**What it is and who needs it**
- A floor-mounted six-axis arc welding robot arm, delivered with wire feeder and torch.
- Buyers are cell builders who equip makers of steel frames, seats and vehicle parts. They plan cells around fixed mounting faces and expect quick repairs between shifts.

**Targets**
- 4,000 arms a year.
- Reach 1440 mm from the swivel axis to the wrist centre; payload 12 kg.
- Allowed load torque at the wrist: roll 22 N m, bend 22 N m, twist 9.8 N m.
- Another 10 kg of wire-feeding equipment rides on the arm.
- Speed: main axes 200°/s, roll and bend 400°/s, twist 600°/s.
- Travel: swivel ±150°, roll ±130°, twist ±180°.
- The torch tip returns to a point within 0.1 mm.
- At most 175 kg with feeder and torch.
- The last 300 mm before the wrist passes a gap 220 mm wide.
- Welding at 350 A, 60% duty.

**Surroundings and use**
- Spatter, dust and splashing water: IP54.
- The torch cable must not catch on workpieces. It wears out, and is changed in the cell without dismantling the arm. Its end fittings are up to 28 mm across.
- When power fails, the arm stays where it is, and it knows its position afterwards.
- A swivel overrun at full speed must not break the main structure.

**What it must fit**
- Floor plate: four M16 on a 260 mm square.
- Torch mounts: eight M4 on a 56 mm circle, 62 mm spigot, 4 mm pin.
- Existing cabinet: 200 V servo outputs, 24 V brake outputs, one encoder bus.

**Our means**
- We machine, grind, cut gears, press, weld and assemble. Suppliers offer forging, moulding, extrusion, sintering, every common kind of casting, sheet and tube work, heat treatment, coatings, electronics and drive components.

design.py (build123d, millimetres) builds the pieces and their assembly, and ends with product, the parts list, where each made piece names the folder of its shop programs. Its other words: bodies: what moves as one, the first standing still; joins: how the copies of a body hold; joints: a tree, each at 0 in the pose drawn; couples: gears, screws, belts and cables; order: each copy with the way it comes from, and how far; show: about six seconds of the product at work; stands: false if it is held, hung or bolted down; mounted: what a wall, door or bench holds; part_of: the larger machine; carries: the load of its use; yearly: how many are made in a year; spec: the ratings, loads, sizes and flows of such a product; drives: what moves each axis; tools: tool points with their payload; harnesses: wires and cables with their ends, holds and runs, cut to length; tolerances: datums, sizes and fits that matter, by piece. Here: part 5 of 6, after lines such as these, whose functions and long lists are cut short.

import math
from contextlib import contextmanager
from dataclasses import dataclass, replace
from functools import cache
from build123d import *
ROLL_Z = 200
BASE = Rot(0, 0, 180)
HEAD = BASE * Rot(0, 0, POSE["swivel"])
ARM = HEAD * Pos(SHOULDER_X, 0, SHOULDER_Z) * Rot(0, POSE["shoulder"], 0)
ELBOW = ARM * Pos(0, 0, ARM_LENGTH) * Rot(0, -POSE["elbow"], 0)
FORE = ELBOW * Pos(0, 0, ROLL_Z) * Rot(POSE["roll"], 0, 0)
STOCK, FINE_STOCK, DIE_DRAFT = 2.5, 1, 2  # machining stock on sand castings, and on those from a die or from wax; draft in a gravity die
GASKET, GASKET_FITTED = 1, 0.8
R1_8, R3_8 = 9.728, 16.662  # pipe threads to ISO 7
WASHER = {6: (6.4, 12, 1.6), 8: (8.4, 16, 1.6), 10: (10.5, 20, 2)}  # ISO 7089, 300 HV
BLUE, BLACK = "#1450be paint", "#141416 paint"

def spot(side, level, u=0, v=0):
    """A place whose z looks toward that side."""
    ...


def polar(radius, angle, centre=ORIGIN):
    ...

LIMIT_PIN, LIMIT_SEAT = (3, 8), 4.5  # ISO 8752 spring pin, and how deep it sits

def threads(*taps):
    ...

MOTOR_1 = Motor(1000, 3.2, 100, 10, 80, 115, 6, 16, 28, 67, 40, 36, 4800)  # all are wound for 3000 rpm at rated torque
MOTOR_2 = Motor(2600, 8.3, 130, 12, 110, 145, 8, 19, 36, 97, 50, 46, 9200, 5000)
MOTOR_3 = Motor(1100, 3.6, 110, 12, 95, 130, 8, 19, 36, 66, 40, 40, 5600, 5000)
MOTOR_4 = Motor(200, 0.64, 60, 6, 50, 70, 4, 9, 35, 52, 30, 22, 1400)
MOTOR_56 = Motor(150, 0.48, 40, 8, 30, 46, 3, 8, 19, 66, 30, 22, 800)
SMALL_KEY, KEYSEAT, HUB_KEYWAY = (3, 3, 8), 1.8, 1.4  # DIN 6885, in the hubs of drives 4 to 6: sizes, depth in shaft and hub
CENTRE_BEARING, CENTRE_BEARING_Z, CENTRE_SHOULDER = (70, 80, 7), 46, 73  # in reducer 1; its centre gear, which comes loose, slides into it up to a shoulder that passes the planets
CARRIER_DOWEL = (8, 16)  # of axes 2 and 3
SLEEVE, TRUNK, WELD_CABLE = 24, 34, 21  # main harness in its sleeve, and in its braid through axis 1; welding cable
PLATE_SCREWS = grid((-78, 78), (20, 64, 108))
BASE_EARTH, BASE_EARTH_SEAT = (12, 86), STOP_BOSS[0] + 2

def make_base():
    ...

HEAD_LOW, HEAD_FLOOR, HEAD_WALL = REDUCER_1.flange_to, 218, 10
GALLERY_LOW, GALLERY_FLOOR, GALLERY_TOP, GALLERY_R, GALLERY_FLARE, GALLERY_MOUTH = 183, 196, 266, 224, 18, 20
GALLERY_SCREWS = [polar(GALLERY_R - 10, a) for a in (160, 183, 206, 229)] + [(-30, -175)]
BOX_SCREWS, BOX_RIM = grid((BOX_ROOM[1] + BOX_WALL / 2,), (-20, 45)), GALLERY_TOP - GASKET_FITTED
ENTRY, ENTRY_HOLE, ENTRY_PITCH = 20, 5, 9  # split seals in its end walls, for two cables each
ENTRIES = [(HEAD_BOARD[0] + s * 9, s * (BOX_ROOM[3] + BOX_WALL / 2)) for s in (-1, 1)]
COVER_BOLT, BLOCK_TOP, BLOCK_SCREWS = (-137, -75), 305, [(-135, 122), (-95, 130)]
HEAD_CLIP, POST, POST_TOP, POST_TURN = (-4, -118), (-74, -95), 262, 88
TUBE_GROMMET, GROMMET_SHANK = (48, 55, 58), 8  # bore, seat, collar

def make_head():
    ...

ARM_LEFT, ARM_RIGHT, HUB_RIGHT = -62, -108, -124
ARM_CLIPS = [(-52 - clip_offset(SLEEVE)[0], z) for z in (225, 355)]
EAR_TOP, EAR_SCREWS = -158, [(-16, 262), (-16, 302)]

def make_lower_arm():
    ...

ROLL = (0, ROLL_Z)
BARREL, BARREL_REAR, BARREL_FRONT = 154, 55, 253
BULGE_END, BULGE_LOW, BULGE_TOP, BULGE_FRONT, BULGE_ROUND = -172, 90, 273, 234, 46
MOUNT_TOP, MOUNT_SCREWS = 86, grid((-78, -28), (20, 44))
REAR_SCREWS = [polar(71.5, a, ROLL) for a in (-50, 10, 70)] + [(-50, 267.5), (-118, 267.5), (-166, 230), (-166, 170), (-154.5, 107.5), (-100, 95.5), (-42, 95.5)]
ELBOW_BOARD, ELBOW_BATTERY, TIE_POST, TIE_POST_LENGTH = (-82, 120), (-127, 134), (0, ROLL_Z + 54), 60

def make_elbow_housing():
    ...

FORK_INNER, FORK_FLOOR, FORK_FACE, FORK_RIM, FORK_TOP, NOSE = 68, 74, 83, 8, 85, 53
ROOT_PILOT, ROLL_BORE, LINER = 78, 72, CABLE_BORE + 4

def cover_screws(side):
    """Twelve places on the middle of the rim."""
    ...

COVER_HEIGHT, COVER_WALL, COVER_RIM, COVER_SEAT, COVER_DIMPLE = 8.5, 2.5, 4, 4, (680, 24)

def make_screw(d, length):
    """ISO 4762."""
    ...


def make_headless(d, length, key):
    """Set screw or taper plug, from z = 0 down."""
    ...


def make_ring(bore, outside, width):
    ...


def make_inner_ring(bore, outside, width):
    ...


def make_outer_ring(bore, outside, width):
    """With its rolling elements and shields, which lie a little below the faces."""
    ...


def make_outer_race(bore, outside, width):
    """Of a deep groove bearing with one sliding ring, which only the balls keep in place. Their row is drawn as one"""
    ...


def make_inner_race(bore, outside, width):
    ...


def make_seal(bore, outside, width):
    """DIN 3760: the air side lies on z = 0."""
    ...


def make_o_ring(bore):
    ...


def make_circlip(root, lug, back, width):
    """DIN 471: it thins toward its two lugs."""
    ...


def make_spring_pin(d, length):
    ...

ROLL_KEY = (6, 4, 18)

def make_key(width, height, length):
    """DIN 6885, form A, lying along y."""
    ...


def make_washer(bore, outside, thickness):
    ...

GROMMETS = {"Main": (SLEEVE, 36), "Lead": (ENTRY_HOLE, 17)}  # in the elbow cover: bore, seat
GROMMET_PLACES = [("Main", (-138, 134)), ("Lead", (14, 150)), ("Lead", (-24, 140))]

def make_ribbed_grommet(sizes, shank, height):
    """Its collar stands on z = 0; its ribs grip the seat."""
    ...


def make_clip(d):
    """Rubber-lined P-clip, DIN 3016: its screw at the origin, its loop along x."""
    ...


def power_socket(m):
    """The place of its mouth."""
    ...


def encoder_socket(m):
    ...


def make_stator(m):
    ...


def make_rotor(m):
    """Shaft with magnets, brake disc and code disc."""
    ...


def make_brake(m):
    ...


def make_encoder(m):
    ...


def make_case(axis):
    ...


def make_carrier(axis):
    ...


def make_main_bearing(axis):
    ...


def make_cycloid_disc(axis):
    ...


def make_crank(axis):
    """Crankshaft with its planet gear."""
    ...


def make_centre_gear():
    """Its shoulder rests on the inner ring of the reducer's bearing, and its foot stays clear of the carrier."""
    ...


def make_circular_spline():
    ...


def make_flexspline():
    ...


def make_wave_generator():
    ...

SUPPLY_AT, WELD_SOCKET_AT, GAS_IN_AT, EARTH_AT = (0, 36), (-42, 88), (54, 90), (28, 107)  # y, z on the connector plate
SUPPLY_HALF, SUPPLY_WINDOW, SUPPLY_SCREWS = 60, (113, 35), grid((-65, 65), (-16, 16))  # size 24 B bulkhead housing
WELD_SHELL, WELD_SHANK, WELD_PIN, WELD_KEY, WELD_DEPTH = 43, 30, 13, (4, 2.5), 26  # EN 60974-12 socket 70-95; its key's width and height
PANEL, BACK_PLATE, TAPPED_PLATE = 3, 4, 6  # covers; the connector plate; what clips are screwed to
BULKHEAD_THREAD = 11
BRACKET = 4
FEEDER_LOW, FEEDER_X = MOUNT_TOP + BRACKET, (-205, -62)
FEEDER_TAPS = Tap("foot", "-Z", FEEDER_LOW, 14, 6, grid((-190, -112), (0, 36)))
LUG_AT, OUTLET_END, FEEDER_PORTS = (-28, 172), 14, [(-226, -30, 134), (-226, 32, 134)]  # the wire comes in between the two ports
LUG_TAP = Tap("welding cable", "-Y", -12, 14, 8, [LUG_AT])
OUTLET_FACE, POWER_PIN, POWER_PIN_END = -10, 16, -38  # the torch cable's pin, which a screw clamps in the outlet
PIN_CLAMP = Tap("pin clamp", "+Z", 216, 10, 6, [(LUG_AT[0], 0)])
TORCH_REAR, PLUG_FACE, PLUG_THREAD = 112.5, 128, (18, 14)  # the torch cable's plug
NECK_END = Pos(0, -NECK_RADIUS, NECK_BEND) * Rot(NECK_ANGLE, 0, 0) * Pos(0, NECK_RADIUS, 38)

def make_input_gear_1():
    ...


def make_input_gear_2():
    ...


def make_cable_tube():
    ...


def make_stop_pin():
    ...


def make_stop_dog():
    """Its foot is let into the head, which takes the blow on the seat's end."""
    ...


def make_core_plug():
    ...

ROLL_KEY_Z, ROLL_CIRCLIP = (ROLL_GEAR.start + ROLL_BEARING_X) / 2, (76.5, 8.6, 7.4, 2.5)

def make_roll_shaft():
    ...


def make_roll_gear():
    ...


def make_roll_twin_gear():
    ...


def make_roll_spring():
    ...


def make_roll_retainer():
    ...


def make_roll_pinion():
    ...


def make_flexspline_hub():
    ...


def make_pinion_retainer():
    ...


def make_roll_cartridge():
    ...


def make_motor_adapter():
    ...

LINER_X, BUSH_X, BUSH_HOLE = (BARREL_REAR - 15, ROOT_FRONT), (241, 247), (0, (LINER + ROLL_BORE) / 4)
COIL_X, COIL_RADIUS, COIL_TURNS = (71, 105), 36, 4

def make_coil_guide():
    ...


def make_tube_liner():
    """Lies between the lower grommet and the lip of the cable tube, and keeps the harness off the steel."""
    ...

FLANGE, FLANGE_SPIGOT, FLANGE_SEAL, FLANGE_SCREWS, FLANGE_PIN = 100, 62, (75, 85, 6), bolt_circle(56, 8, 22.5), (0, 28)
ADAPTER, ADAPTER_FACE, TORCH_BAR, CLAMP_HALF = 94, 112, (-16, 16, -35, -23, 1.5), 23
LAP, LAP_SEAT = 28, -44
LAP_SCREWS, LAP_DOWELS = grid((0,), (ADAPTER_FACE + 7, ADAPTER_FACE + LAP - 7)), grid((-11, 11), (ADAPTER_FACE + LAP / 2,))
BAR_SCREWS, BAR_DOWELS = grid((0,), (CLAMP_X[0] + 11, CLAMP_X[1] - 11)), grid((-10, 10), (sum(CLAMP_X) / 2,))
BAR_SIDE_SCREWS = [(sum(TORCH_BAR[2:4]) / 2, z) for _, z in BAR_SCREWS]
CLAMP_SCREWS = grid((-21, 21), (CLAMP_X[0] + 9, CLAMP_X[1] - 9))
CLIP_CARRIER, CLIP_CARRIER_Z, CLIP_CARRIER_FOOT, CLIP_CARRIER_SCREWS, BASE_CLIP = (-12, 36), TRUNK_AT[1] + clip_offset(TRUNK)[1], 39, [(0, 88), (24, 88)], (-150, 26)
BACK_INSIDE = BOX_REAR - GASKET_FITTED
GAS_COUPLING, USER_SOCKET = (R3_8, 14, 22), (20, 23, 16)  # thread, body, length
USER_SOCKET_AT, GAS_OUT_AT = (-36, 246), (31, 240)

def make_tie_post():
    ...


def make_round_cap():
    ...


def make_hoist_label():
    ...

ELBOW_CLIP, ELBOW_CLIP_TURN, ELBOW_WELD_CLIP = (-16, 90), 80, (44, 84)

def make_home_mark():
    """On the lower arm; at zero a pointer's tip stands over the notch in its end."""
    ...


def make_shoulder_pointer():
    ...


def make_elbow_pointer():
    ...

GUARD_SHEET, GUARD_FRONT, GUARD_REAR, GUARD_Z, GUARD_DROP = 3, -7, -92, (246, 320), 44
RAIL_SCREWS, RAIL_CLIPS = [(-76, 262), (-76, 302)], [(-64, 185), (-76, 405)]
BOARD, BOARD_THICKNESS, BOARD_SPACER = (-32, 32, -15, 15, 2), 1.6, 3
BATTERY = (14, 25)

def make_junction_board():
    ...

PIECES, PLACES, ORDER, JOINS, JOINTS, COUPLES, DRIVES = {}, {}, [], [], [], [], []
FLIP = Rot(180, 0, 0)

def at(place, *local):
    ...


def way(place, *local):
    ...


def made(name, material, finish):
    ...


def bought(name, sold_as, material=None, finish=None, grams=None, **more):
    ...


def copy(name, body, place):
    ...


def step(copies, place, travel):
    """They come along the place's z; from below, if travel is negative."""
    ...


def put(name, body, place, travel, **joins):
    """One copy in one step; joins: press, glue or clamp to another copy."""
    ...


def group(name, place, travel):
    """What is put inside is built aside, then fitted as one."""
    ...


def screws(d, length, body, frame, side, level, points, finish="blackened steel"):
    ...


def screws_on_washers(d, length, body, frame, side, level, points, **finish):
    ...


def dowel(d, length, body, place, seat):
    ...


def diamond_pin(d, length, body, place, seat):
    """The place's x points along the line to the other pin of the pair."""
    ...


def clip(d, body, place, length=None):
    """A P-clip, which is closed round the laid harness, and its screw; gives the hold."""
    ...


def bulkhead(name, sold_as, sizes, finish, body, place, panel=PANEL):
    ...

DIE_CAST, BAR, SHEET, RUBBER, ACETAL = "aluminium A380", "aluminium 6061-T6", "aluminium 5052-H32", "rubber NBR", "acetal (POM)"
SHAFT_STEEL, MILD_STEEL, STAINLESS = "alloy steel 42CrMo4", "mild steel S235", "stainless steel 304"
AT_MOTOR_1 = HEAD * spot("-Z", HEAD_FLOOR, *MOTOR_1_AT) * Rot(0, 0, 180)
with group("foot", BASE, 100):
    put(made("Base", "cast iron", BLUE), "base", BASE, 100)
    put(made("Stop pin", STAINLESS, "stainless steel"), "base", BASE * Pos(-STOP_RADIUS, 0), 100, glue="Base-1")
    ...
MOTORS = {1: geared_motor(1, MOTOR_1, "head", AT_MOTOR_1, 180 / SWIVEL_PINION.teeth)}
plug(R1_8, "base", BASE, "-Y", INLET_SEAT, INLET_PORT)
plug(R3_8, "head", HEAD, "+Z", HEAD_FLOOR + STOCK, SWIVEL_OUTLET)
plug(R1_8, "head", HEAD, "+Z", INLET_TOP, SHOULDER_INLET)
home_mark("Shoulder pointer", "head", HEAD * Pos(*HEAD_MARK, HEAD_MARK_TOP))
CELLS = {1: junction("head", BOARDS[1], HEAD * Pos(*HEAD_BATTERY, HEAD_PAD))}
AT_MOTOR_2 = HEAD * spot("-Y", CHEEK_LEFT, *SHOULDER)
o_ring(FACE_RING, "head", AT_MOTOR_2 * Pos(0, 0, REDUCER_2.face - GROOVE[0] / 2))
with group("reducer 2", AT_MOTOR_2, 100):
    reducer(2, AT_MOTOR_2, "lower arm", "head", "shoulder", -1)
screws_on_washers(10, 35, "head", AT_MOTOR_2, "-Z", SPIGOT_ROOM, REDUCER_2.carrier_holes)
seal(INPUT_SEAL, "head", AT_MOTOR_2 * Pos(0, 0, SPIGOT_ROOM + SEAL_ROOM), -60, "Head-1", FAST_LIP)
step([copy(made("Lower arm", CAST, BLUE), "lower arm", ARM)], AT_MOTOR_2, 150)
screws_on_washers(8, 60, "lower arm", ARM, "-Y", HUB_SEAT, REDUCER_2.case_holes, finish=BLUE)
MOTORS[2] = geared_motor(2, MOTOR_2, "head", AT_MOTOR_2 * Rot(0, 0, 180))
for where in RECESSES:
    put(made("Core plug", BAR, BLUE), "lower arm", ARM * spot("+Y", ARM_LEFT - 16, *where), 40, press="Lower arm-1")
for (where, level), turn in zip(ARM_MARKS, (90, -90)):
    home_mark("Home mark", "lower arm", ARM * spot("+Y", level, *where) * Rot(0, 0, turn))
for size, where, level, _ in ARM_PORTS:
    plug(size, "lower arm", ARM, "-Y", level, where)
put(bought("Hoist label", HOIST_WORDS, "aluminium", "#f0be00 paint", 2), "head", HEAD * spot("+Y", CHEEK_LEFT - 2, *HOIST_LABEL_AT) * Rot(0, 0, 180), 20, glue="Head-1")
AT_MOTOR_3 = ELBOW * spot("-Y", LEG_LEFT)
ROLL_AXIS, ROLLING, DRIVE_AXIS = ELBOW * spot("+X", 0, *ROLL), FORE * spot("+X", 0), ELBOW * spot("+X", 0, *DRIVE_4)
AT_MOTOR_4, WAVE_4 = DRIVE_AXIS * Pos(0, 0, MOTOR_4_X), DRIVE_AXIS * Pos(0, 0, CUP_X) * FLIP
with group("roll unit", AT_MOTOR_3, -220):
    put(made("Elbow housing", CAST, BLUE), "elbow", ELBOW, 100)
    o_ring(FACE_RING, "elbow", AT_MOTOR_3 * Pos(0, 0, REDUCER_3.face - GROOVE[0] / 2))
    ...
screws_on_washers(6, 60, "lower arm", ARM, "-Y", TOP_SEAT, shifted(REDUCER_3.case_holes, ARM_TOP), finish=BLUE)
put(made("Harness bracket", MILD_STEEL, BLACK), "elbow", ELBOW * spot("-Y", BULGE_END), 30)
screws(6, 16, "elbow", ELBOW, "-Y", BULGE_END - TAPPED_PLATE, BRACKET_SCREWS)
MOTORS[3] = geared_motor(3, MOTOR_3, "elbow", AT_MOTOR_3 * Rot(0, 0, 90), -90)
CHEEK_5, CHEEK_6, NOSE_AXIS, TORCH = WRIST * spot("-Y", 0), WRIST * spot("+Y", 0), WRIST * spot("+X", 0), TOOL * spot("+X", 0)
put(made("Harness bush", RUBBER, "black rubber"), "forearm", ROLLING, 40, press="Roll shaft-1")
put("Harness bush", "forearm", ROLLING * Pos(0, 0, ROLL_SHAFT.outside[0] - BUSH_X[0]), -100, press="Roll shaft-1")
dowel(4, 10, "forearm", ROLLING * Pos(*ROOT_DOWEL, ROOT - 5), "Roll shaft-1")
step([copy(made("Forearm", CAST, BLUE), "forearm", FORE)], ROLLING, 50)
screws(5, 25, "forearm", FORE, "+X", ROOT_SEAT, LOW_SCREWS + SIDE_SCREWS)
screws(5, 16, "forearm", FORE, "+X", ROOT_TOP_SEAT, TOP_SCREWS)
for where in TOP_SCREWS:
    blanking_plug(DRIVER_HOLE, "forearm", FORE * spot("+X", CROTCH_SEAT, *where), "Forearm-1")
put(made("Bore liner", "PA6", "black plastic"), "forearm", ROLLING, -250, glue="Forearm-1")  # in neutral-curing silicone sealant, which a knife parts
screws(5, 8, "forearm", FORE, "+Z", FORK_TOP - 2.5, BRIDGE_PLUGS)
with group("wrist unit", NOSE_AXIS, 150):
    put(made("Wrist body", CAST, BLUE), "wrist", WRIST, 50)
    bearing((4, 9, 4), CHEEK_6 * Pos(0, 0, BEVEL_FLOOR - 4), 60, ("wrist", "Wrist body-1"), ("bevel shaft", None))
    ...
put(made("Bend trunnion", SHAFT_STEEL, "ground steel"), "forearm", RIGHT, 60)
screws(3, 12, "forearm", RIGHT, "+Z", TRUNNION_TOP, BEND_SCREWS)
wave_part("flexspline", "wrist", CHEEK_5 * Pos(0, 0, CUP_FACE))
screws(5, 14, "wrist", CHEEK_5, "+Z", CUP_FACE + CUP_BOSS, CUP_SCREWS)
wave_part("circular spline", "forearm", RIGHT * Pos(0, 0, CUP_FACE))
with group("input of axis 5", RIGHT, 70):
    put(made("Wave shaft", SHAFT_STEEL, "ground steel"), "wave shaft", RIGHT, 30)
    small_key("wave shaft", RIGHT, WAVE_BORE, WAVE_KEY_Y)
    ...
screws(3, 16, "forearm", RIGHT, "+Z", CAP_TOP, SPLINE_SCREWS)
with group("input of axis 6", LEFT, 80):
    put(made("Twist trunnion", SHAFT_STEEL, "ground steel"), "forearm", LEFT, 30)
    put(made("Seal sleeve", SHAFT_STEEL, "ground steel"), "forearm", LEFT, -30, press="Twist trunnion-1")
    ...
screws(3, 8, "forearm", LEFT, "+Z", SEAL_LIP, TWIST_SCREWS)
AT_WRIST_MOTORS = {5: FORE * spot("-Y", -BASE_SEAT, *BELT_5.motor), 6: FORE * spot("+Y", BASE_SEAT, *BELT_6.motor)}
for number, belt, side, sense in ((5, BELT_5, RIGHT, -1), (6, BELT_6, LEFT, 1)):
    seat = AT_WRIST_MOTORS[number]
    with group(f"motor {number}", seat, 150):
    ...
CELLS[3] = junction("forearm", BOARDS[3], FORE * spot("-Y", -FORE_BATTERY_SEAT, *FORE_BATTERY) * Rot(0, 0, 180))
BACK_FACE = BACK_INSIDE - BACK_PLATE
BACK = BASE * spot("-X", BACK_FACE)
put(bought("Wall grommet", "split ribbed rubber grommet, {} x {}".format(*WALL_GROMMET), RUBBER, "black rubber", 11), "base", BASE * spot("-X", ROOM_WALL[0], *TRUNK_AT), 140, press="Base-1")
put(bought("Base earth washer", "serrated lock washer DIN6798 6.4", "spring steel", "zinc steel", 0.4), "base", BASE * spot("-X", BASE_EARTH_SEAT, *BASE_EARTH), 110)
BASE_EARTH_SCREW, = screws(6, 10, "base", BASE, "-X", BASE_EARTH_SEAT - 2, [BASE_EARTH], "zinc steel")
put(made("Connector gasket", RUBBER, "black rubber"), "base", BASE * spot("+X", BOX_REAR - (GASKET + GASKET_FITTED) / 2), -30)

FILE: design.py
with group("connector plate", BACK, 60):
    put(made("Connector plate", MILD_STEEL, BLUE), "base", BASE * spot("+X", BACK_FACE), -30)
    SUPPLY = BASE * spot("-X", BACK_FACE, *SUPPLY_AT)
    KIT = "heavy-duty connector kit, size 24 B: bulkhead housing, latched hood, frames with leading earth, three crimp modules of 8 poles 400 V 16 A, two of 12 and one of 17 poles 160 V 10 A"
    step([copy(bought(name, KIT, "aluminium", "grey paint", grams), "base", SUPPLY) for name, grams in (("Supply socket", 310), ("Supply plug", 430))], SUPPLY, 30)  # the cable to the cabinet is left out
    screws(4, 8, "base", SUPPLY, "+Z", 4, SUPPLY_SCREWS)
    WELD_SOCKET, WELD_THREAD = "welding panel socket 70-95, 400 A, with keyed insulating shell", {"d": WELD_SHANK, "pitch": 1.5, "from": [0, 0, 0]}
    put(bought("Welding socket", WELD_SOCKET, "PA6-GF30", "black plastic", 130, threads=[{**WELD_THREAD, "male": True, "to": [0, 0, -16]}]), "base", BASE * spot("-X", BACK_FACE, *WELD_SOCKET_AT) * Rot(0, 0, 180), 40)
    put(bought("Welding socket nut", "insulating nut for the welding socket", "PA6-GF30", "black plastic", 7, threads=[{**WELD_THREAD, "male": False, "to": [0, 0, 10]}]), "base", BASE * spot("+X", BACK_INSIDE, *WELD_SOCKET_AT), 30)
    bulkhead("Gas coupling", "bulkhead push-in fitting 3/8 for 6 mm hose", GAS_COUPLING, "brass", "base", BASE * spot("-X", BACK_FACE, *GAS_IN_AT), BACK_PLATE)
    put(bought("Earth washer", "serrated lock washer DIN6798 4.3", "spring steel", "zinc steel", 0.2), "base", BASE * spot("+X", BACK_INSIDE, *EARTH_AT), 20)
    EARTH_SCREW, = screws(4, 6, "base", BASE, "+X", BACK_INSIDE + 2, [EARTH_AT], "zinc steel")
    step([copy(made("Clip carrier", MILD_STEEL, BLACK), "base", BASE * Pos(0, 0, CLIP_CARRIER_Z))], BACK, -30)
    screws(5, 8, "base", BASE, "+X", BACK_INSIDE + BRACKET, CLIP_CARRIER_SCREWS)
    BASE_HOLD = clip(TRUNK, "base", BASE * spot("-Z", CLIP_CARRIER_Z, *BASE_CLIP), 8)
screws(5, 12, "base", BASE, "-X", BACK_FACE, PLATE_SCREWS)
POST_HOLD = clip(TRUNK, "head", HEAD * Pos(*POST, POST_TOP) * Rot(0, 0, POST_TURN))
HEAD_HOLD = clip(SLEEVE, "head", HEAD * Pos(*HEAD_CLIP, HEAD_FLOOR + STOCK) * Rot(0, 0, 180))
ARM_HOLDS = [clip(SLEEVE, "lower arm", ARM * spot("-Y", ARM_RIGHT, *where) * Rot(0, 0, -90)) for where in ARM_CLIPS]
for where in ENTRIES:
    put(bought("Entry seal", f"split cable entry grommet, {ENTRY} square, for two cables of {ENTRY_HOLE}", RUBBER, "black rubber", 7), "head", HEAD * Pos(*where, BOX_RIM - ENTRY / 2), 30)
put(made("Box gasket", RUBBER, "black rubber"), "head", HEAD * Pos(0, 0, BOX_RIM + (GASKET_FITTED - GASKET) / 2), 50)
put(made("Gallery cover", SHEET, BLUE), "head", HEAD * Pos(0, 0, GALLERY_TOP), 50)
screws(5, 12, "head", HEAD, "+Z", GALLERY_TOP + PANEL, GALLERY_SCREWS[:-1] + BOX_SCREWS)
screws_on_washers(8, 16, "head", HEAD, "+Z", GALLERY_TOP + PANEL, [COVER_BOLT])
screws_on_washers(8, 16, "head", HEAD, "+Z", BLOCK_TOP, BLOCK_SCREWS)
WELD_HOLDS = [clip(WELD_CABLE, "head", HEAD * Pos(*GALLERY_SCREWS[-1], GALLERY_TOP + PANEL), 12)]
GUARD = ARM * spot("-Y", EAR_TOP)
with group("harness guard", GUARD, 60):
    put(made("Harness guard", MILD_STEEL, BLUE), "lower arm", GUARD, 60)
    put(made("Cable rail", MILD_STEEL, BLACK), "lower arm", GUARD * Pos(0, 0, GUARD_SHEET), 30)
    screws(5, 8, "lower arm", GUARD, "-Z", 0, RAIL_SCREWS)
screws(6, 12, "lower arm", GUARD, "+Z", GUARD_SHEET, EAR_SCREWS)
WELD_HOLDS += [clip(WELD_CABLE, "lower arm", GUARD * Pos(*where, GUARD_SHEET + TAPPED_PLATE) * Rot(0, 0, 90), 8) for where in RAIL_CLIPS]
WELD_HOLDS.append(clip(WELD_CABLE, "elbow", ELBOW * spot("-Y", BULGE_END - TAPPED_PLATE, *ELBOW_WELD_CLIP) * Rot(0, 0, -90), 8))
REAR = BARREL_REAR - GASKET_FITTED - PANEL
with group("elbow cover", ROLL_AXIS, -60):
    put(made("Elbow cover", SHEET, BLUE), "elbow", ELBOW * spot("+X", REAR), -30)
    put(made("Elbow gasket", RUBBER, "black rubber"), "elbow", ELBOW * spot("+X", REAR + PANEL), 30, glue="Elbow cover-1")
    for name, where in GROMMET_PLACES:
        sold_as = "split rubber grommet {} x {} for {} sheet".format(*GROMMETS[name], PANEL)
        put(bought(f"{name} grommet", sold_as, RUBBER, "black rubber", 3), "elbow", ELBOW * spot("+X", REAR, *where), -20, press="Elbow cover-1")
    bulkhead("Feeder socket", "circular panel socket M23, 19 poles", USER_SOCKET, "nickel", "elbow", ELBOW * spot("-X", REAR, *USER_SOCKET_AT))
    bulkhead("Gas coupling", "bulkhead push-in fitting 3/8 for 6 mm hose", GAS_COUPLING, "brass", "elbow", ELBOW * spot("-X", REAR, *GAS_OUT_AT))
ORDER[-1] = {"put": ["@elbow cover"], "path": [[d * v for v in way(ELBOW, *toward)] for d, toward in ((24.5, (-1, 0, 0)), (2.3, (0, 0, -1)), (40, (-1, 0, 0)))]}  # it dips under the encoder's socket
screws(4, 12, "elbow", ELBOW, "-X", REAR, REAR_SCREWS)
ELBOW_HOLD = clip(SLEEVE, "elbow", ELBOW * spot("+Y", BULGE_END, *ELBOW_CLIP) * Rot(0, 0, -ELBOW_CLIP_TURN), 8)
put(bought("V-ring", f"V-ring seal, form A, for a {LINER} shaft", RUBBER, "black rubber", 7), "forearm", FORE * spot("-X", REAR), 20, press="Bore liner-1")
for name, side, toward in (("Left", 1, "+Y"), ("Right", -1, "-Y")):
    put(made(f"{name} gasket", RUBBER, "black rubber"), "forearm", FORE * spot("-Y", side * (FORK_FACE + GASKET_FITTED / 2) + GASKET / 2), -30 * side)
    step([copy(made(f"{name} cover", DIE_CAST, BLUE), "forearm", FORE * Pos(0, side * (FORK_FACE + GASKET_FITTED), 0))], FORE * spot(toward, 0), 30)
    screws(4, 12, "forearm", FORE, toward, side * (FORK_FACE + GASKET_FITTED + COVER_SEAT), cover_screws(side))

# ---------------------------------------------------------------- feeder and torch
FEEDER = "MIG feed unit, four rolls, 24 V 70 W disc motor with encoder and gas valve"
put(made("Feeder bracket", MILD_STEEL, BLACK), "elbow", ELBOW, 80)
screws(10, 20, "elbow", ELBOW, "+Z", FEEDER_LOW, MOUNT_SCREWS)
step([copy(bought("Feeder foot", FEEDER, "PA6-GF30", "black plastic", 600, threads=threads(FEEDER_TAPS)), "elbow", ELBOW),
      copy(bought("Feeder frame", FEEDER, "aluminium", "aluminium", 1500), "elbow", ELBOW),
      copy(bought("Feeder motor", FEEDER, "steel", BLACK, 1400), "elbow", ELBOW),
      copy(bought("Feeder inlet", FEEDER, "brass", "brass", 50), "elbow", ELBOW * spot("-X", FEEDER_X[0], *ROLL)),
      copy(bought("Feeder outlet", FEEDER, "brass", "brass", 380, threads=threads(LUG_TAP, PIN_CLAMP)), "elbow", ELBOW)], ELBOW, 220)
screws(6, 16, "elbow", ELBOW, "-Z", MOUNT_TOP, FEEDER_TAPS.points)
LUG_SCREW, = screws(8, 12, "elbow", ELBOW, "-Y", LUG_TAP.level - 2, [LUG_AT])
put(made("Torch adapter", BAR, "aluminium"), "flange", TORCH, 30)
screws(4, 16, "flange", TORCH, "+Z", 107.5, FLANGE_SCREWS)
with group("torch mount", TORCH * spot("+Y", 0), 30):
    put(made("Torch saddle", BAR, "aluminium"), "flange", TORCH, 60)
    for pin, where in zip((dowel, diamond_pin), BAR_DOWELS):
        pin(4, 10, "flange", TORCH * spot("-Y", 5 - CLAMP_HALF, *where), "Torch saddle-1")
    step([copy(made("Torch bar", BAR, "aluminium"), "flange", TORCH)], TORCH * spot("-Y", 0), 20)
    screws(5, 18, "flange", TORCH, "-Y", TORCH_BAR[2], BAR_SCREWS)
    screws(6, 8, "flange", TORCH, "+X", TORCH_BAR[1], BAR_SIDE_SCREWS)
    for pin, where in zip((dowel, diamond_pin), LAP_DOWELS):
        pin(4, 10, "flange", TORCH * spot("-Y", TORCH_BAR[2] + 5, *where), "Torch bar-1")
screws(6, 20, "flange", TORCH, "-Y", LAP_SEAT, LAP_SCREWS)
GUN = "robot MIG torch 350 A, air cooled, with shock sensor and 31 degree neck"
STUD = {"d": PLUG_THREAD[0], "pitch": 1.5, "from": [0, 0, PLUG_FACE]}
step([copy(bought("Torch body", GUN, "PA6-GF30", "black plastic", 790, threads=[{**STUD, "male": False, "to": [0, 0, PLUG_FACE + PLUG_THREAD[1] + 3]}]), "flange", TORCH),
      copy(bought("Torch strap", GUN, "copper", "light grey plastic", 50), "flange", TORCH),
      copy(bought("Torch neck", GUN, "copper", "black rubber", 140), "flange", TORCH),
      copy(bought("Tip holder", GUN, "copper", "copper", 70), "flange", TORCH * NECK_END),
      copy(bought("Nozzle", GUN, "copper", "blackened steel", 80), "flange", TORCH * NECK_END)], TORCH * spot("+Y", 0), 80)
step([copy(made("Torch clamp", BAR, "aluminium"), "flange", TORCH)], TORCH * spot("+Y", 0), 40)
screws(4, 20, "flange", TORCH, "+Y", 11, CLAMP_SCREWS)
JOINS.append(["Torch body-1", "Torch clamp-1", "clamp"])
# The torch cable is a wear part: both its plugs pass the adapter, the flange and the liner.
put(bought("Power pin", "power pin of a robot torch cable, with gas port and sensor contacts", "brass", "brass", 120), "elbow", ROLL_AXIS, 320)
screws(6, 10, "elbow", ELBOW, "+Z", ROLL_Z + POWER_PIN / 2 + 10, PIN_CLAMP.points)
put(bought("Torch plug", "front plug of a robot torch cable, M18 x 1.5", "brass", "black plastic", 60, threads=[{**STUD, "male": True, "to": [0, 0, PLUG_FACE + PLUG_THREAD[1]]}]), "flange", TORCH, -190)


# ================================================================ wiring
# Rails; those from the cabinet and the welder's control come in by the supply socket:
#   200 V three-phase from servo amplifiers 1 to 6, which have the fuses and the overload trips: 5.7, 15, 6.5, 1.6, 1.6 and 1.6 A, 2.8 times as much for seconds
#   24 V, 2.4 A in all, from brake outputs 1 to 6; the cabinet's stop circuit cuts the amplifiers and these outputs, and the springs brake
#   24 V, 0.13 A, and one data pair from the encoder input, chained through the three junction boards; each makes the 5 V of its two encoders
#   3.6 V from each board's cell, through 100 ohm against a short and a diode against charging, to the turn counters of its two encoders
#   24 V, 3 A feeder motor, with its encoder, gas valve, voltage sense and the torch's shock sensor, from the welder on the 17 user lines
#   welding current, 350 A at 60% duty, from the welding socket by the welding cable and the torch cable, each of five loose ropes that share a crimp at both ends
# Motors and brakes 1 to 4 hang on the main harness, 5 and 6 on the wrist harness; each encoder has its lead from J3 or J4 of a board.
# Encoder and sense lines run in screens, but for short twisted tails in the forearm; the drain wires pass from plug to plug and are earthed at the supply socket only.
# Board 3 ends the chain with its 120 ohm switched in; the blanking plug of its J2 is left out
# The main harness comes with the elbow cover on it and is fed down through axis 1; its modules then clip into the supply socket.
BUS = {"+24V": "brown", "GND": "black", "DATA+": "blue", "DATA-": "white"}
ENCODER = {"+5V": "red", "GND": "black", "DATA+": "blue", "DATA-": "white", "VBAT": "orange"}
RAILS, PAIR = ("+24V", "+5V", "GND", "VBAT"), ("DATA+", "DATA-", "SCREEN")
MOTOR_AMPS, MOTOR_AWG = {1: 5.7, 2: 15, 3: 6.5, 4: 1.6, 5: 1.6, 6: 1.6}, {1: 16, 2: 12, 3: 16, 4: 18, 5: 18, 6: 18}
USER_LINES = ["FEED+", "FEED+", "FEED-", "FEED-", "FEED 5V", "FEED 0V", "FEED A", "FEED B", "GAS+", "GAS-", "SENSE", "SHOCK+", "SHOCK-", "SPARE 1", "SPARE 2", "SPARE 3", "SPARE 4", "PE"]
USER_SIGNALS, USER_SCREEN = [(5, 6, 7, 8), (11, 12, 13, 14)], 19  # pins of the feeder socket
BRAKE_PINS, USER_PINS, BUS_PINS, SUPPLY_POLES = 24, 36, 60, 67  # of the supply socket: the pins before each group; the last two are the frame's earth terminals
ROPES = 5
ROPE_AMPS = round(350 * math.sqrt(0.6) / ROPES)


def socket(on, place, by, **more):
    return {"on": on, "by": by, "at": at(place, 0, 0, 0), "out": way(place, 0, 0, 1), "row": way(place, 1, 0, 0), **more}


def port(board, ref):
    return {"board": f"Junction board-{board}", "ref": ref, "keyed": "by its sleeve's colour and its length"}


def lead(frame, *points):
    return [at(frame, *p) for p in points]


def breakout(frame, where, along, **more):
    return {"at": at(frame, *where), "along": way(frame, *along), **more}

def motor_wires(number, start, pins, end, last=0, thin=None):
    """Three phases, earth and the brake pair, from those pins; last: the pin that comes before theirs at the end."""
    size, amps = thin or f"AWG{MOTOR_AWG[number]} {'PTFE ' * (number == 2)}600 V flex", MOTOR_AMPS[number]
    pair, brake = thin or "AWG20 600 V flex", 0.5 if number < 4 else 0.3
    cores = [(f"U{number}", size, "red", amps), (f"V{number}", size, "white", amps), (f"W{number}", size, "blue", amps), ("PE", size, "green-yellow", 0),
             (f"BRAKE{number}+", pair, "orange", brake), (f"BRAKE{number}-", pair, "black", brake)]
    return [[net, f"{start}.{pin}", f"{end}.{last + k}", f"{gauge} {colour}", load] for k, (pin, (net, gauge, colour, load)) in enumerate(zip(pins, cores), 1)]


def supply_wires(number, end, last=0):
    return motor_wires(number, "supply", [*range(4 * number - 3, 4 * number + 1), BRAKE_PINS + 2 * number - 1, BRAKE_PINS + 2 * number], end, last)


def covered(cover, *via):
    return {"via": list(via), "cover": cover}


def screened(start, end, cores, drain, mm2=0.14):
    """drain: the pins of the screen's drain wire."""
    return {"kind": f"{len(cores)}x{mm2} screened robot cable", "from": start, "to": end,
            "cores": [[net, str(a), str(b), colour, amps] for net, a, b, colour, amps in [*cores, ("PE>SCREEN" if start == "supply" else "SCREEN", *drain, "green", 0)]]}


def data_cable(start, end, nets, amps, first=0):
    return screened(start, end, [(net, first + k, k, colour, amps if k < 3 else 0.01) for k, (net, colour) in enumerate(nets.items(), 1)], (first + len(nets) + 1, len(nets) + 1))


def data_pair(start, end, nets):
    """Toward the wrist, only the data pair is screened; the supply goes beside it in single wires."""
    return screened(start, end, [(net, k, k, colour, 0.01) for k, (net, colour) in enumerate(nets.items(), 1) if "DATA" in net], (len(nets) + 1, len(nets) + 1), 0.08)


def thin_wires(start, end, nets, amps, only):
    return [[net, f"{start}.{k}", f"{end}.{k}", f"AWG26 PTFE {colour}", amps if k < 3 else 0.01] for k, (net, colour) in enumerate([*nets.items(), ("SCREEN", "green")], 1) if net in only]


def jacket_end(where, along):
    return breakout(FORE, where, along, by="strip", body="forearm")


def gas_hose(start, end):
    return {"kind": "PA12 hose 6x4 black", "d": 6, "from": start, "to": end}


def entry_hold(number, side):
    x, y = ENTRIES[number - 1]
    return breakout(HEAD, (x + side * ENTRY_PITCH / 2, y, BOX_RIM - ENTRY / 2), (0, 1, 0), by=f"Entry seal-{number}", after=f"Entry seal-{number}")


def grommet_hold(name, number=1):
    return breakout(PLACES[f"{name} grommet"][number - 1], (0, 0, PANEL / 2), (0, 0, 1), by=f"{name} grommet-{number}", after="@elbow cover")


def bush_hold(number):
    return breakout(PLACES["Harness bush"][number - 1], (*BUSH_HOLE, sum(BUSH_X) / 2), (0, 0, 1), by=f"Harness bush-{number}", after=f"Harness bush-{number}")


def harness_coil():
    """From the tie post round the liner, by eighths of a turn."""
    (start, end), count = COIL_X, 8 * COIL_TURNS - 1
    return lead(ELBOW, *((start + (end - start) * k / count, *polar(COIL_RADIUS + 4 / k, 90 - 45 * k, ROLL)) for k in range(1, count + 1)))


def encoder_lead(number, board, ref, place, hold, *run, **angled):
    return {"name": f"Encoder {number}", "after": WIRED, "ends": {"board": port(board, ref), "encoder": socket(MOTORS[number][3], place, "M12 6", **angled)},
            "holds": {"seal": hold}, "runs": [["board", *run, "encoder"]], "cables": [data_cable("board", "encoder", ENCODER, 0.08)]}


def wrist_encoder_ends(number, ref):
    return {"board": port(3, ref), "encoder": socket(MOTORS[number][3], AT_WRIST_MOTORS[number] * encoder_socket(MOTOR_56), "JST PH 6")}


def battery_lead(board, end, *run):
    return {"name": f"Battery {board}", "after": WIRED, "ends": {"board": port(board, "J5"), "cell": socket(f"Battery-{board}", CELLS[board] * end, "lead", pitch=2)},
            "runs": [covered("twisted", "board", *run, "cell")], "wires": [["CELL", "board.1", "cell.1", "AWG26 PTFE red", 0.001], ["GND", "board.2", "cell.2", "AWG26 PTFE black", 0.001]]}


def sensor_lead(name, end, plug, mate, length):
    return {"name": name, "ends": {"lead": end, "plug": socket("Torch saddle-1", plug, "M8 3", mates=f"{mate}.plug")}, "runs": [["lead", length, "plug"]],
            "cables": [{"kind": "2x0.25 cable, grey", "d": 4, "from": "lead", "to": "plug", "cores": [["SHOCK+", "1", "1", "brown", 0.02], ["SHOCK-", "2", "2", "blue", 0.02]]}]}


SENSOR_PLUG = TORCH * Pos(-26, -25, 178)
WIRED, CELL_TOP = "@battery on the forearm", Pos(0, 0, BATTERY[1])
MOTOR_2_FRAME, MOTOR_3_FRAME, MOTOR_4_FRAME = AT_MOTOR_2 * Rot(0, 0, 180), AT_MOTOR_3 * Rot(0, 0, 90), AT_MOTOR_4 * Rot(0, 0, -90)
TORCH_CONTACTS = {"pitch": 9, "amps": 400, "mm2": 70}  # of the power pin
WRIST_PLUG = ELBOW * Pos(84, -56, 200)  # an inline pair that is tied to motor 4, not a socket of it
MAIN = {
    "name": "Main", "after": WIRED,
    "ends": {"supply": socket("Connector plate-1", SUPPLY * spot("-Z", -8), f"heavy-duty {SUPPLY_POLES}", drawn="Supply socket-1", amps=16, fitted_in_place=True),
             "earth": socket(EARTH_SCREW, BASE * spot("-Y", EARTH_AT[0], BACK_INSIDE + 1, EARTH_AT[1]), "ring M4"),
             "base earth": socket(BASE_EARTH_SCREW, BASE * spot("-Y", BASE_EARTH[0], BASE_EARTH_SEAT - 1, BASE_EARTH[1]), "ring M6", row=way(BASE, -1, 0, 0)),
             "weld in": socket("Welding socket-1", BASE * spot("+X", BACK_FACE + WELD_DEPTH, *WELD_SOCKET_AT), "screw", amps=400, mm2=95),
             "gas in": socket("Gas coupling-1", BASE * spot("+X", BACK_FACE + BULKHEAD_THREAD, *GAS_IN_AT), "fitting"),
             "motor 1": socket(MOTORS[1][0], AT_MOTOR_1 * power_socket(MOTOR_1), "M17 6", exit=way(HEAD, 0, -1, 0), row=way(HEAD, 0, 0, 1)),
             "motor 2": socket(MOTORS[2][0], MOTOR_2_FRAME * power_socket(MOTOR_2), "M23 6", exit=way(HEAD, 0, 0, -1), row=way(HEAD, 0, 1, 0)),
             "motor 3": socket(MOTORS[3][0], MOTOR_3_FRAME * power_socket(MOTOR_3), "M17 6", exit=way(ELBOW, 0, -1, 0)),
             "motor 4": socket(MOTORS[4][0], MOTOR_4_FRAME * power_socket(MOTOR_4), "Micro-Fit 2x3"),
             "in 1": port(1, "J1"), "out 1": port(1, "J2"), "in 2": port(2, "J1"),
             "wrist": socket(MOTORS[4][0], WRIST_PLUG * FLIP, "Micro-Fit 2x6", mates="Wrist.main"),
             "user": socket("Elbow cover-1", ELBOW * spot("+X", REAR + BULKHEAD_THREAD, *USER_SOCKET_AT), "M23 19", drawn="Feeder socket-1"),
             "gas out": socket("Gas coupling-2", ELBOW * spot("+X", REAR + BULKHEAD_THREAD, *GAS_OUT_AT), "fitting"),
             "weld out": socket(LUG_SCREW, ELBOW * spot("+X", LUG_AT[0], LUG_TAP.level, LUG_AT[1]) * Rot(35, 0, 0), "ring M8", row=way(ELBOW, 0, -1, 0), amps=400, mm2=95)},
    "holds": {"base": {**BASE_HOLD, "after": "@connector plate"}, "post": POST_HOLD, "head": HEAD_HOLD, "arm 1": ARM_HOLDS[0], "arm 2": ARM_HOLDS[1], "elbow": ELBOW_HOLD,
              "entry": grommet_hold("Main"), "bus in": entry_hold(1, 1), "bus out": entry_hold(1, -1),
              **{f"weld {k}": hold for k, hold in enumerate(WELD_HOLDS, 1)}},
    "runs": [covered("ties", "supply", 115, "base"), ["supply", 135, *lead(BASE, (-232, -18, 60), (-236, -18, 100)), "earth"], ["weld in", 120, "base"], ["gas in", 140, "base"],
             ["supply", 160, *lead(BASE, (-226, -18, 56), (-205, -20, 98), (-178, -34, 98), (-164, -20, 88)), "base earth"],
             covered("braid", "base", 515, *lead(BASE, (-110, 0, 38), (-60, 0, 32), (-12, 0, 52), (4, 0, 100), (4, 2, 170), (4, 0, 228), (-12, 2, 262), (-55, -6, 282), (-92, -42, 278)), "post"),
             covered("sleeve", "post", 270, *lead(HEAD, (-106, -120, 294), (-106, -98, 328), (-92, -25, 334), (-78, 22, 290)), "motor 1"),
             covered("sleeve", "post", 410, *lead(HEAD, (-100, -122, 298), (-90, -95, 334), (-20, -4, 336), (40, 40, 345)), "motor 2"),
             ["post", 155, *lead(HEAD, (-108, -118, 264), (-135, -132, 254), (-163, -105, 254)), "bus in", 85, "in 1"],
             ["out 1", 68, "bus out", 230, *lead(HEAD, (-160, -105, 248), (-110, -142, 238), (-60, -142, 236)), "head"],
             covered("grey sleeve", "post", 155, *lead(HEAD, (-101, -118, 269), (-82, -143, 250), (-46, -143, 237)), "head", 540,
                     *lead(HEAD, (80, -155, 275), (122, -165, 370), (85, -162, 470), (25, -140, 540)), "arm 1", 131, "arm 2", 365,
                     *lead(ARM, (-62, -130, 470), (-50, -145, 560), (-5, -154, 635)), "elbow", 78, "entry"),
             covered("sleeve", "entry", 70, *lead(ELBOW, (76, -122, 132), (80, -100, 134)), "motor 4"), ["entry", 120, *lead(ELBOW, (80, -105, 124)), "in 2"],
             covered("sleeve", "entry", 150, *lead(ELBOW, (85, -110, 140), (92, -60, 148)), "wrist"),
             covered("sleeve", "entry", 270, *lead(ELBOW, (88, -140, 168), (96, -138, 222), (98, -100, 248), (92, -52, 247)), "user"),
             ["entry", 318, *lead(ELBOW, (82, -105, 140), (88, -40, 144), (94, 26, 158), (104, 52, 200), (96, 38, 236)), "gas out"],
             covered("grey spiral", "elbow", 300, *lead(ELBOW, (8, -135, 120), (24, -70, 116), (26, 10, 120), (8, 55, 114)), "motor 3"),
             covered("sleeve", "post", 125, *lead(HEAD, (-100, -125, 281), (-76, -153, 285)), "weld 1"), covered("sleeve", "weld 2", 222, "weld 3"),
             covered("white spiral", "weld 1", 520, *lead(HEAD, (50, -185, 310), (70, -200, 400), (40, -190, 480)), "weld 2"),
             covered("white spiral", "weld 3", 370, *lead(ARM, (-100, -182, 500), (-60, -188, 590), (20, -186, 640)), "weld 4"),
             covered("sleeve", "weld 4", 295, *lead(ELBOW, (55, -186, 130), (25, -178, 156), (6, -140, 152), (6, -60, 148), (-4, -24, 155)), "weld out")],
    "wires": [*(wire for n in (1, 2, 3, 4) for wire in supply_wires(n, f"motor {n}")), *supply_wires(5, "wrist"), *supply_wires(6, "wrist", 6),
              *([net, f"supply.{USER_PINS + k}", f"user.{k}", "AWG20 600 V flex " + ("green-yellow" if net == "PE" else "grey"), 1.5 if k < 5 else 0.1] for k, net in enumerate(USER_LINES, 1) if k not in sum(USER_SIGNALS, ())),
              *(["PE", f"supply.{SUPPLY_POLES - k}", f"{end}.1", "AWG12 PTFE green-yellow"] for k, end in enumerate(("base earth", "earth"))),
              *(["WELD", "weld in.1", "weld out.1", "16 mm2 silicone black", ROPE_AMPS] for _ in range(ROPES))],
    "cables": [data_cable("supply", "in 1", BUS, 0.13, BUS_PINS), data_cable("out 1", "in 2", BUS, 0.09), gas_hose("gas in", "gas out"),
               *(screened("supply", "user", [(USER_LINES[k - 1], USER_PINS + k, k, "grey", 0.1) for k in pins], (USER_PINS + USER_SCREEN + n, USER_SCREEN)) for n, pins in enumerate(USER_SIGNALS))],
}
WRIST_HARNESS = {
    "name": "Wrist", "after": "@motor 3",
    "ends": {"main": socket(MOTORS[4][0], WRIST_PLUG, "Micro-Fit 2x6", mates="Main.wrist"), "out 2": port(2, "J2"), "in 3": {**port(3, "J1"), "after": WIRED}, "tail": jacket_end((281, -70, 39), (0, -1, 0)),
             **{f"motor {n}": socket(MOTORS[n][3], AT_WRIST_MOTORS[n] * power_socket(MOTOR_56), "Micro-Fit 2x3", after=WIRED) for n in (5, 6)}},
    "holds": {"post": breakout(ELBOW, (COIL_X[0], 0, TIE_POST[1] - 8), (0, 1, -0.6), tie="Tie post-1"), "mouth": bush_hold(2), "bush": bush_hold(1)},
    "runs": [covered("braid", "main", 88, *lead(ELBOW, (72, -52, 226), (71, -28, 252)), "post", 972, *harness_coil(), "mouth", 109, "bush"),
             covered("braid", "out 2", 230, *lead(ELBOW, (85, -70, 120), (68, -56, 165), (66, -54, 220), (68, -28, 251)), "post"),
             covered("braid", "bush", 142, *lead(FORE, (266, 0, 36), (278, -20, 42), (280, -60, 50), (295, -78, 52)), "motor 6"),
             covered("twisted", "bush", 105, *lead(FORE, (264, 0, 37), (280, -20, 39)), "tail", 55, *lead(FORE, (287, -84, 22)), "in 3"),
             covered("braid", "bush", 315, *lead(FORE, (266, 0, 36), (280, -15, 55), (284, -55, 68), (325, -58, 70), (348, -30, 66), (354, 50, 62), (372, 72, 56)), "motor 5")],
    "wires": [*motor_wires(5, "main", range(1, 7), "motor 5", thin="AWG22 PTFE"), *motor_wires(6, "main", range(7, 13), "motor 6", thin="AWG22 PTFE"),
              *thin_wires("out 2", "in 3", BUS, 0.04, RAILS), *thin_wires("tail", "in 3", BUS, 0, PAIR)],
    "cables": [data_pair("out 2", "tail", BUS)],
}
HARNESSES = [
    MAIN, WRIST_HARNESS,
    encoder_lead(1, 1, "J4", AT_MOTOR_1 * encoder_socket(MOTOR_1), entry_hold(2, 1), 95, "seal", 160, *lead(HEAD, (-150, 95, 280), (-140, 86, 322))),
    encoder_lead(2, 1, "J3", MOTOR_2_FRAME * encoder_socket(MOTOR_2), entry_hold(2, -1), 115, "seal", 390, *lead(HEAD, (-135, 96, 262), (-85, 100, 288), (-50, 122, 295), (15, 138, 305), (70, 150, 370)),
                 exit=way(HEAD, 0, 0, -1), row=way(HEAD, 0, 1, 0)),
    encoder_lead(3, 2, "J4", MOTOR_3_FRAME * encoder_socket(MOTOR_3), grommet_hold("Lead", 1), 144, *lead(ELBOW, (92, -50, 128), (84, -4, 142)), "seal", 205, *lead(ELBOW, (28, 26, 156), (20, 70, 135), (14, 125, 86)),
                 exit=way(ELBOW, 0, -1, 0)),
    encoder_lead(4, 2, "J3", MOTOR_4_FRAME * encoder_socket(MOTOR_4), grommet_hold("Lead", 2), 110, "seal", 84, *lead(ELBOW, (18, -44, 146)), exit=way(ELBOW, 0, 1, 0), row=way(ELBOW, 1, 0, 0)),
    {"name": "Encoder 5", "after": WIRED, "ends": {**wrist_encoder_ends(5, "J3"), "right": jacket_end((342, -70, 40), (0, 1, 0)), "left": jacket_end((356, 58, 42), (0, 1, 0))},
     "runs": [covered("twisted", "board", 38, *lead(FORE, (336, -85, 30)), "right", 135, "left", 55, *lead(FORE, (372, 71, 46)), "encoder")], "cables": [data_pair("right", "left", ENCODER)],
     "wires": [*thin_wires("board", "encoder", ENCODER, 0.08, RAILS), *thin_wires("board", "right", ENCODER, 0, PAIR), *thin_wires("left", "encoder", ENCODER, 0, PAIR)]},
    {"name": "Encoder 6", "after": WIRED, "ends": wrist_encoder_ends(6, "J4"), "runs": [covered("twisted", "board", 75, *lead(FORE, (314, -85, 30), (318, -78, 55)), "encoder")],
     "wires": thin_wires("board", "encoder", ENCODER, 0.08, RAILS + PAIR)},
    battery_lead(1, FLIP, 105, *lead(HEAD, (-182, -20, 226), (-185, 25, 216))), battery_lead(2, FLIP, 100, *lead(ELBOW, (104, -110, 112), (104, -135, 112))), battery_lead(3, CELL_TOP, 60, *lead(FORE, (345, -85, 2))),
    {"name": "Feeder lead", "ends": {"arm": socket("Feeder socket-1", ELBOW * spot("-X", REAR - USER_SOCKET[2], *USER_SOCKET_AT), "M23 19"), "feeder": socket("Feeder foot-1", ELBOW * Pos(*FEEDER_PORTS[0]), "M17 17")},
     "runs": [["arm", 270, *lead(ELBOW, (-90, -34, 256), (-170, -34, 268), (-222, -31, 235)), "feeder"]],
     "cables": [{"kind": "14x0.25 screened cable", "d": 7.6, "from": "arm", "to": "feeder",
                 "cores": [*([net, str(k), str(k), "grey", 1.5 if k < 5 else 0.1] for k, net in enumerate(USER_LINES[:13], 1)), ["PE", "18", "17", "green-yellow", 0], ["SCREEN", str(USER_SCREEN), "16", "green", 0]]}]},
    {"name": "Gas hose", "ends": {"arm": socket("Gas coupling-2", ELBOW * spot("-X", REAR - GAS_COUPLING[2], *GAS_OUT_AT), "fitting"), "valve": socket("Feeder foot-1", ELBOW * Pos(*FEEDER_PORTS[1]), "fitting")},
     "runs": [["arm", 365, *lead(ELBOW, (-45, 31, 258), (-130, 31, 280), (-205, 32, 250), (-228, 32, 190)), "valve"]], "cables": [gas_hose("arm", "valve")]},
    # A torsion cable: five copper ropes, two gas hoses, the wire's liner and the sensor pair lie loose in a woven sleeve.
    {"name": "Torch cable", "ends": {"feeder": socket("Feeder outlet-1", ROLL_AXIS * Pos(0, 0, OUTLET_END), "mould", drawn="Power pin-1", **TORCH_CONTACTS),
                                     "torch": socket("Torch body-1", TORCH * spot("-Z", TORCH_REAR), "mould", drawn="Torch plug-1", **TORCH_CONTACTS)},
     "runs": [covered("braid", "feeder", 746, *lead(FORE, (150, 0, 0), (300, 0, -6), (450, 0, 22), (570, 0, 48), (632, 0, -4)), "torch")],
     "wires": [*(["WELD", "feeder.2", "torch.2", "10 mm2 silicone black", ROPE_AMPS] for _ in range(ROPES)),
               ["SHOCK+", "feeder.1", "torch.1", "AWG24 PTFE brown", 0.02], ["SHOCK-", "feeder.3", "torch.3", "AWG24 PTFE blue", 0.02]],
     "cables": [{"kind": f"PTFE hose 4x{bore} black", "d": 4, "from": "feeder", "to": "torch"} for bore in (3, 3, 2)]},
    sensor_lead("Sensor tail", socket("Torch plug-1", TORCH * Rot(0, 0, -135) * spot("+X", 14, 0, 119), "lead"), SENSOR_PLUG * FLIP, "Shock sensor", 44),
    sensor_lead("Shock sensor", socket("Torch body-1", TORCH * Rot(0, 0, -90) * spot("+X", 25, 0, 252), "lead"), SENSOR_PLUG, "Sensor tail", 76),
]

if __name__ == "__main__":
    assembly = Compound(children=[
        PLACES["Base"][0] * make_base(),  # Base-1
        PLACES["Stop pin"][0] * make_stop_pin(),  # Stop pin-1
        PLACES["O ring 8"][0] * make_o_ring(8),  # O ring 8-1
        PLACES["Head"][0] * make_head(),  # Head-1
        PLACES["Seal 60x80x8"][0] * make_seal(60, 80, 8),  # Seal 60x80x8-1
        PLACES["Seal 40x62x7"][0] * make_seal(40, 62, 7),  # Seal 40x62x7-1
        PLACES["Stop dog"][0] * make_stop_dog(),  # Stop dog-1
        *[place * make_screw(8, 20) for place in PLACES["Screw M8x20"]],  # Screw M8x20
        PLACES["Reducer 1 case"][0] * make_case(1),  # Reducer 1 case-1
        PLACES["Reducer 1 carrier"][0] * make_carrier(1),  # Reducer 1 carrier-1
        *[place * make_main_bearing(1) for place in PLACES["Reducer 1 main bearing"]],  # Reducer 1 main bearing
        *[place * make_cycloid_disc(1) for place in PLACES["Reducer 1 cycloid disc"]],  # Reducer 1 cycloid disc
        *[place * make_crank(1) for place in PLACES["Reducer 1 crank"]],  # Reducer 1 crank
        PLACES["Reducer 1 centre bearing"][0] * make_ring(*CENTRE_BEARING),  # Reducer 1 centre bearing-1
        PLACES["Reducer 1 centre gear"][0] * make_centre_gear(),  # Reducer 1 centre gear-1
        PLACES["Bearing 70x90x10 outer"][0] * make_outer_race(70, 90, 10),  # Bearing 70x90x10 outer-1
        PLACES["Bearing 70x90x10 inner"][0] * make_inner_race(70, 90, 10),  # Bearing 70x90x10 inner-1
        PLACES["O ring 198"][0] * make_o_ring(198),  # O ring 198-1
        PLACES["O ring 59"][0] * make_o_ring(59),  # O ring 59-1
        PLACES["Cable tube"][0] * make_cable_tube(),  # Cable tube-1
        *[place * make_screw(8, 30) for place in PLACES["Screw M8x30"]],  # Screw M8x30
        *[place * make_screw(10, 25) for place in PLACES["Screw M10x25"]],  # Screw M10x25
        PLACES["Tube liner"][0] * make_tube_liner(),  # Tube liner-1
        *[place * make_ribbed_grommet(TUBE_GROMMET, GROMMET_SHANK, 10) for place in PLACES["Tube grommet"]],  # Tube grommet
        PLACES["Motor 1 stator"][0] * make_stator(MOTOR_1),  # Motor 1 stator-1
        PLACES["Motor 1 rotor"][0] * make_rotor(MOTOR_1),  # Motor 1 rotor-1
        PLACES["Motor 1 brake"][0] * make_brake(MOTOR_1),  # Motor 1 brake-1
        PLACES["Motor 1 encoder"][0] * make_encoder(MOTOR_1),  # Motor 1 encoder-1
        PLACES["Input gear 1"][0] * make_input_gear_1(),  # Input gear 1-1
        *[place * make_screw(6, 16) for place in PLACES["Screw M6x16"]],  # Screw M6x16
        *[place * make_screw(6, 20) for place in PLACES["Screw M6x20"]],  # Screw M6x20
        *[place * make_headless(R1_8, 8, 5) for place in PLACES["Inlet plug"]],  # Inlet plug
        *[place * make_headless(R3_8, 10, 8) for place in PLACES["Outlet plug"]],  # Outlet plug
        PLACES["Shoulder pointer"][0] * make_shoulder_pointer(),  # Shoulder pointer-1
        *[place * make_screw(3, 8) for place in PLACES["Screw M3x8"]],  # Screw M3x8
        *[place * make_ring(3.2, 6, BOARD_SPACER) for place in PLACES["Board spacer"]],  # Board spacer
        *[place * make_junction_board() for place in PLACES["Junction board"]],  # Junction board
        *[place * make_screw(3, 10) for place in PLACES["Screw M3x10"]],  # Screw M3x10
        *[place * make_clip(14) for place in PLACES["Clip 14"]],  # Clip 14
        *[place * make_ring(0, *BATTERY) for place in PLACES["Battery"]],  # Battery
        *[place * make_screw(5, 10) for place in PLACES["Screw M5x10"]],  # Screw M5x10
        *[place * make_o_ring(42) for place in PLACES["O ring 42"]],  # O ring 42
        PLACES["Reducer 2 case"][0] * make_case(2),  # Reducer 2 case-1
        PLACES["Reducer 2 carrier"][0] * make_carrier(2),  # Reducer 2 carrier-1
        *[place * make_main_bearing(2) for place in PLACES["Reducer 2 main bearing"]],  # Reducer 2 main bearing
        *[place * make_cycloid_disc(2) for place in PLACES["Reducer 2 cycloid disc"]],  # Reducer 2 cycloid disc
        *[place * make_crank(2) for place in PLACES["Reducer 2 crank"]],  # Reducer 2 crank
        *[place * make_ring(0, *CARRIER_DOWEL) for place in PLACES["Dowel 8x16"]],  # Dowel 8x16
        PLACES["O ring 148"][0] * make_o_ring(148),  # O ring 148-1
        PLACES["O ring 126"][0] * make_o_ring(126),  # O ring 126-1
        *[place * make_washer(*WASHER[10]) for place in PLACES["Washer M10"]],  # Washer M10
        *[place * make_screw(10, 35) for place in PLACES["Screw M10x35"]],  # Screw M10x35
        *[place * make_seal(30, 47, 7) for place in PLACES["Seal 30x47x7"]],  # Seal 30x47x7
        PLACES["Lower arm"][0] * make_lower_arm(),  # Lower arm-1
        *[place * make_washer(*WASHER[8]) for place in PLACES["Washer M8"]],  # Washer M8
        *[place * make_screw(8, 60) for place in PLACES["Screw M8x60"]],  # Screw M8x60
        PLACES["Motor 2 stator"][0] * make_stator(MOTOR_2),  # Motor 2 stator-1
        PLACES["Motor 2 rotor"][0] * make_rotor(MOTOR_2),  # Motor 2 rotor-1
        PLACES["Motor 2 brake"][0] * make_brake(MOTOR_2),  # Motor 2 brake-1
        PLACES["Motor 2 encoder"][0] * make_encoder(MOTOR_2),  # Motor 2 encoder-1
        PLACES["Input gear 2"][0] * make_input_gear_2(),  # Input gear 2-1
        *[place * make_screw(6, 80) for place in PLACES["Screw M6x80"]],  # Screw M6x80
        *[place * make_core_plug() for place in PLACES["Core plug"]],  # Core plug
        *[place * make_home_mark() for place in PLACES["Home mark"]],  # Home mark
        *[place * make_hoist_label() for place in PLACES["Hoist label"]],  # Hoist label
        PLACES["Elbow housing"][0] * make_elbow_housing(),  # Elbow housing-1
        PLACES["Reducer 3 case"][0] * make_case(3),  # Reducer 3 case-1
        PLACES["Reducer 3 carrier"][0] * make_carrier(3),  # Reducer 3 carrier-1
        *[place * make_main_bearing(3) for place in PLACES["Reducer 3 main bearing"]],  # Reducer 3 main bearing
        *[place * make_cycloid_disc(3) for place in PLACES["Reducer 3 cycloid disc"]],  # Reducer 3 cycloid disc
        *[place * make_crank(3) for place in PLACES["Reducer 3 crank"]],  # Reducer 3 crank
        PLACES["O ring 109"][0] * make_o_ring(109),  # O ring 109-1
        PLACES["O ring 90"][0] * make_o_ring(90),  # O ring 90-1
        *[place * make_screw(8, 35) for place in PLACES["Screw M8x35"]],  # Screw M8x35
        PLACES["Seal 78x94x8"][0] * make_seal(78, 94, 8),  # Seal 78x94x8-1
        PLACES["Bearing 80x96x8 outer"][0] * make_outer_ring(80, 96, 8),  # Bearing 80x96x8 outer-1
        PLACES["Bearing 80x96x8 inner"][0] * make_inner_ring(80, 96, 8),  # Bearing 80x96x8 inner-1
        PLACES["Roll shaft"][0] * make_roll_shaft(),  # Roll shaft-1

        PLACES["Bearing 80x120x16 outer"][0] * make_outer_ring(80, 120, 16),  # Bearing 80x120x16 outer-1
        PLACES["Bearing 80x120x16 inner"][0] * make_inner_ring(80, 120, 16),  # Bearing 80x120x16 inner-1
        PLACES["Roll key"][0] * make_key(*ROLL_KEY),  # Roll key-1
        PLACES["Roll gear"][0] * make_roll_gear(),  # Roll gear-1
        *[place * make_roll_spring() for place in PLACES["Roll spring"]],  # Roll spring
        PLACES["Roll twin gear"][0] * make_roll_twin_gear(),  # Roll twin gear-1
        *[place * make_spring_pin(*LIMIT_PIN) for place in PLACES["Limit pin"]],  # Limit pin
        PLACES["Circlip 80"][0] * make_circlip(*ROLL_CIRCLIP),  # Circlip 80-1
        PLACES["Roll retainer"][0] * make_roll_retainer(),  # Roll retainer-1
        PLACES["Seal 100x115x9"][0] * make_seal(100, 115, 9),  # Seal 100x115x9-1
        *[place * make_screw(5, 16) for place in PLACES["Screw M5x16"]],  # Screw M5x16
        PLACES["Roll cartridge"][0] * make_roll_cartridge(),  # Roll cartridge-1
        PLACES["Bearing 40x65x10 outer"][0] * make_outer_ring(40, 65, 10),  # Bearing 40x65x10 outer-1
        PLACES["Bearing 40x65x10 inner"][0] * make_inner_ring(40, 65, 10),  # Bearing 40x65x10 inner-1
        PLACES["Pinion retainer"][0] * make_pinion_retainer(),  # Pinion retainer-1
        PLACES["Roll pinion"][0] * make_roll_pinion(),  # Roll pinion-1
        PLACES["Flexspline hub"][0] * make_flexspline_hub(),  # Flexspline hub-1
        *[place * make_flexspline() for place in PLACES["Flexspline"]],  # Flexspline
        *[place * make_screw(5, 25) for place in PLACES["Screw M5x25"]],  # Screw M5x25
        *[place * make_circular_spline() for place in PLACES["Circular spline"]],  # Circular spline
        *[place * make_screw(3, 16) for place in PLACES["Screw M3x16"]],  # Screw M3x16
        PLACES["O ring 78"][0] * make_o_ring(78),  # O ring 78-1
        PLACES["Motor adapter"][0] * make_motor_adapter(),  # Motor adapter-1
        PLACES["Seal 9x22x7"][0] * make_seal(9, 22, 7),  # Seal 9x22x7-1
        PLACES["O ring 66"][0] * make_o_ring(66),  # O ring 66-1
        PLACES["Motor 4 stator"][0] * make_stator(MOTOR_4),  # Motor 4 stator-1
        PLACES["Motor 4 rotor"][0] * make_rotor(MOTOR_4),  # Motor 4 rotor-1
        PLACES["Motor 4 brake"][0] * make_brake(MOTOR_4),  # Motor 4 brake-1
        PLACES["Motor 4 encoder"][0] * make_encoder(MOTOR_4),  # Motor 4 encoder-1
        *[place * make_screw(4, 12) for place in PLACES["Screw M4x12"]],  # Screw M4x12
        *[place * make_key(*SMALL_KEY) for place in PLACES["Key 3x3x8"]],  # Key 3x3x8
        *[place * make_wave_generator() for place in PLACES["Wave generator"]],  # Wave generator
        *[place * make_headless(3, 3, 1.5) for place in PLACES["Set screw M3x3"]],  # Set screw M3x3
        *[place * make_screw(4, 30) for place in PLACES["Screw M4x30"]],  # Screw M4x30
        PLACES["Coil guide"][0] * make_coil_guide(),  # Coil guide-1
        PLACES["Tie post"][0] * make_tie_post(),  # Tie post-1
        PLACES["Round cap"][0] * make_round_cap(),  # Round cap-1
        *[place * make_screw(4, 10) for place in PLACES["Screw M4x10"]],  # Screw M4x10
        PLACES["Elbow pointer"][0] * make_elbow_pointer(),  # Elbow pointer-1
        *[place * make_washer(*WASHER[6]) for place in PLACES["Washer M6"]],  # Washer M6
        *[place * make_screw(6, 60) for place in PLACES["Screw M6x60"]],  # Screw M6x60
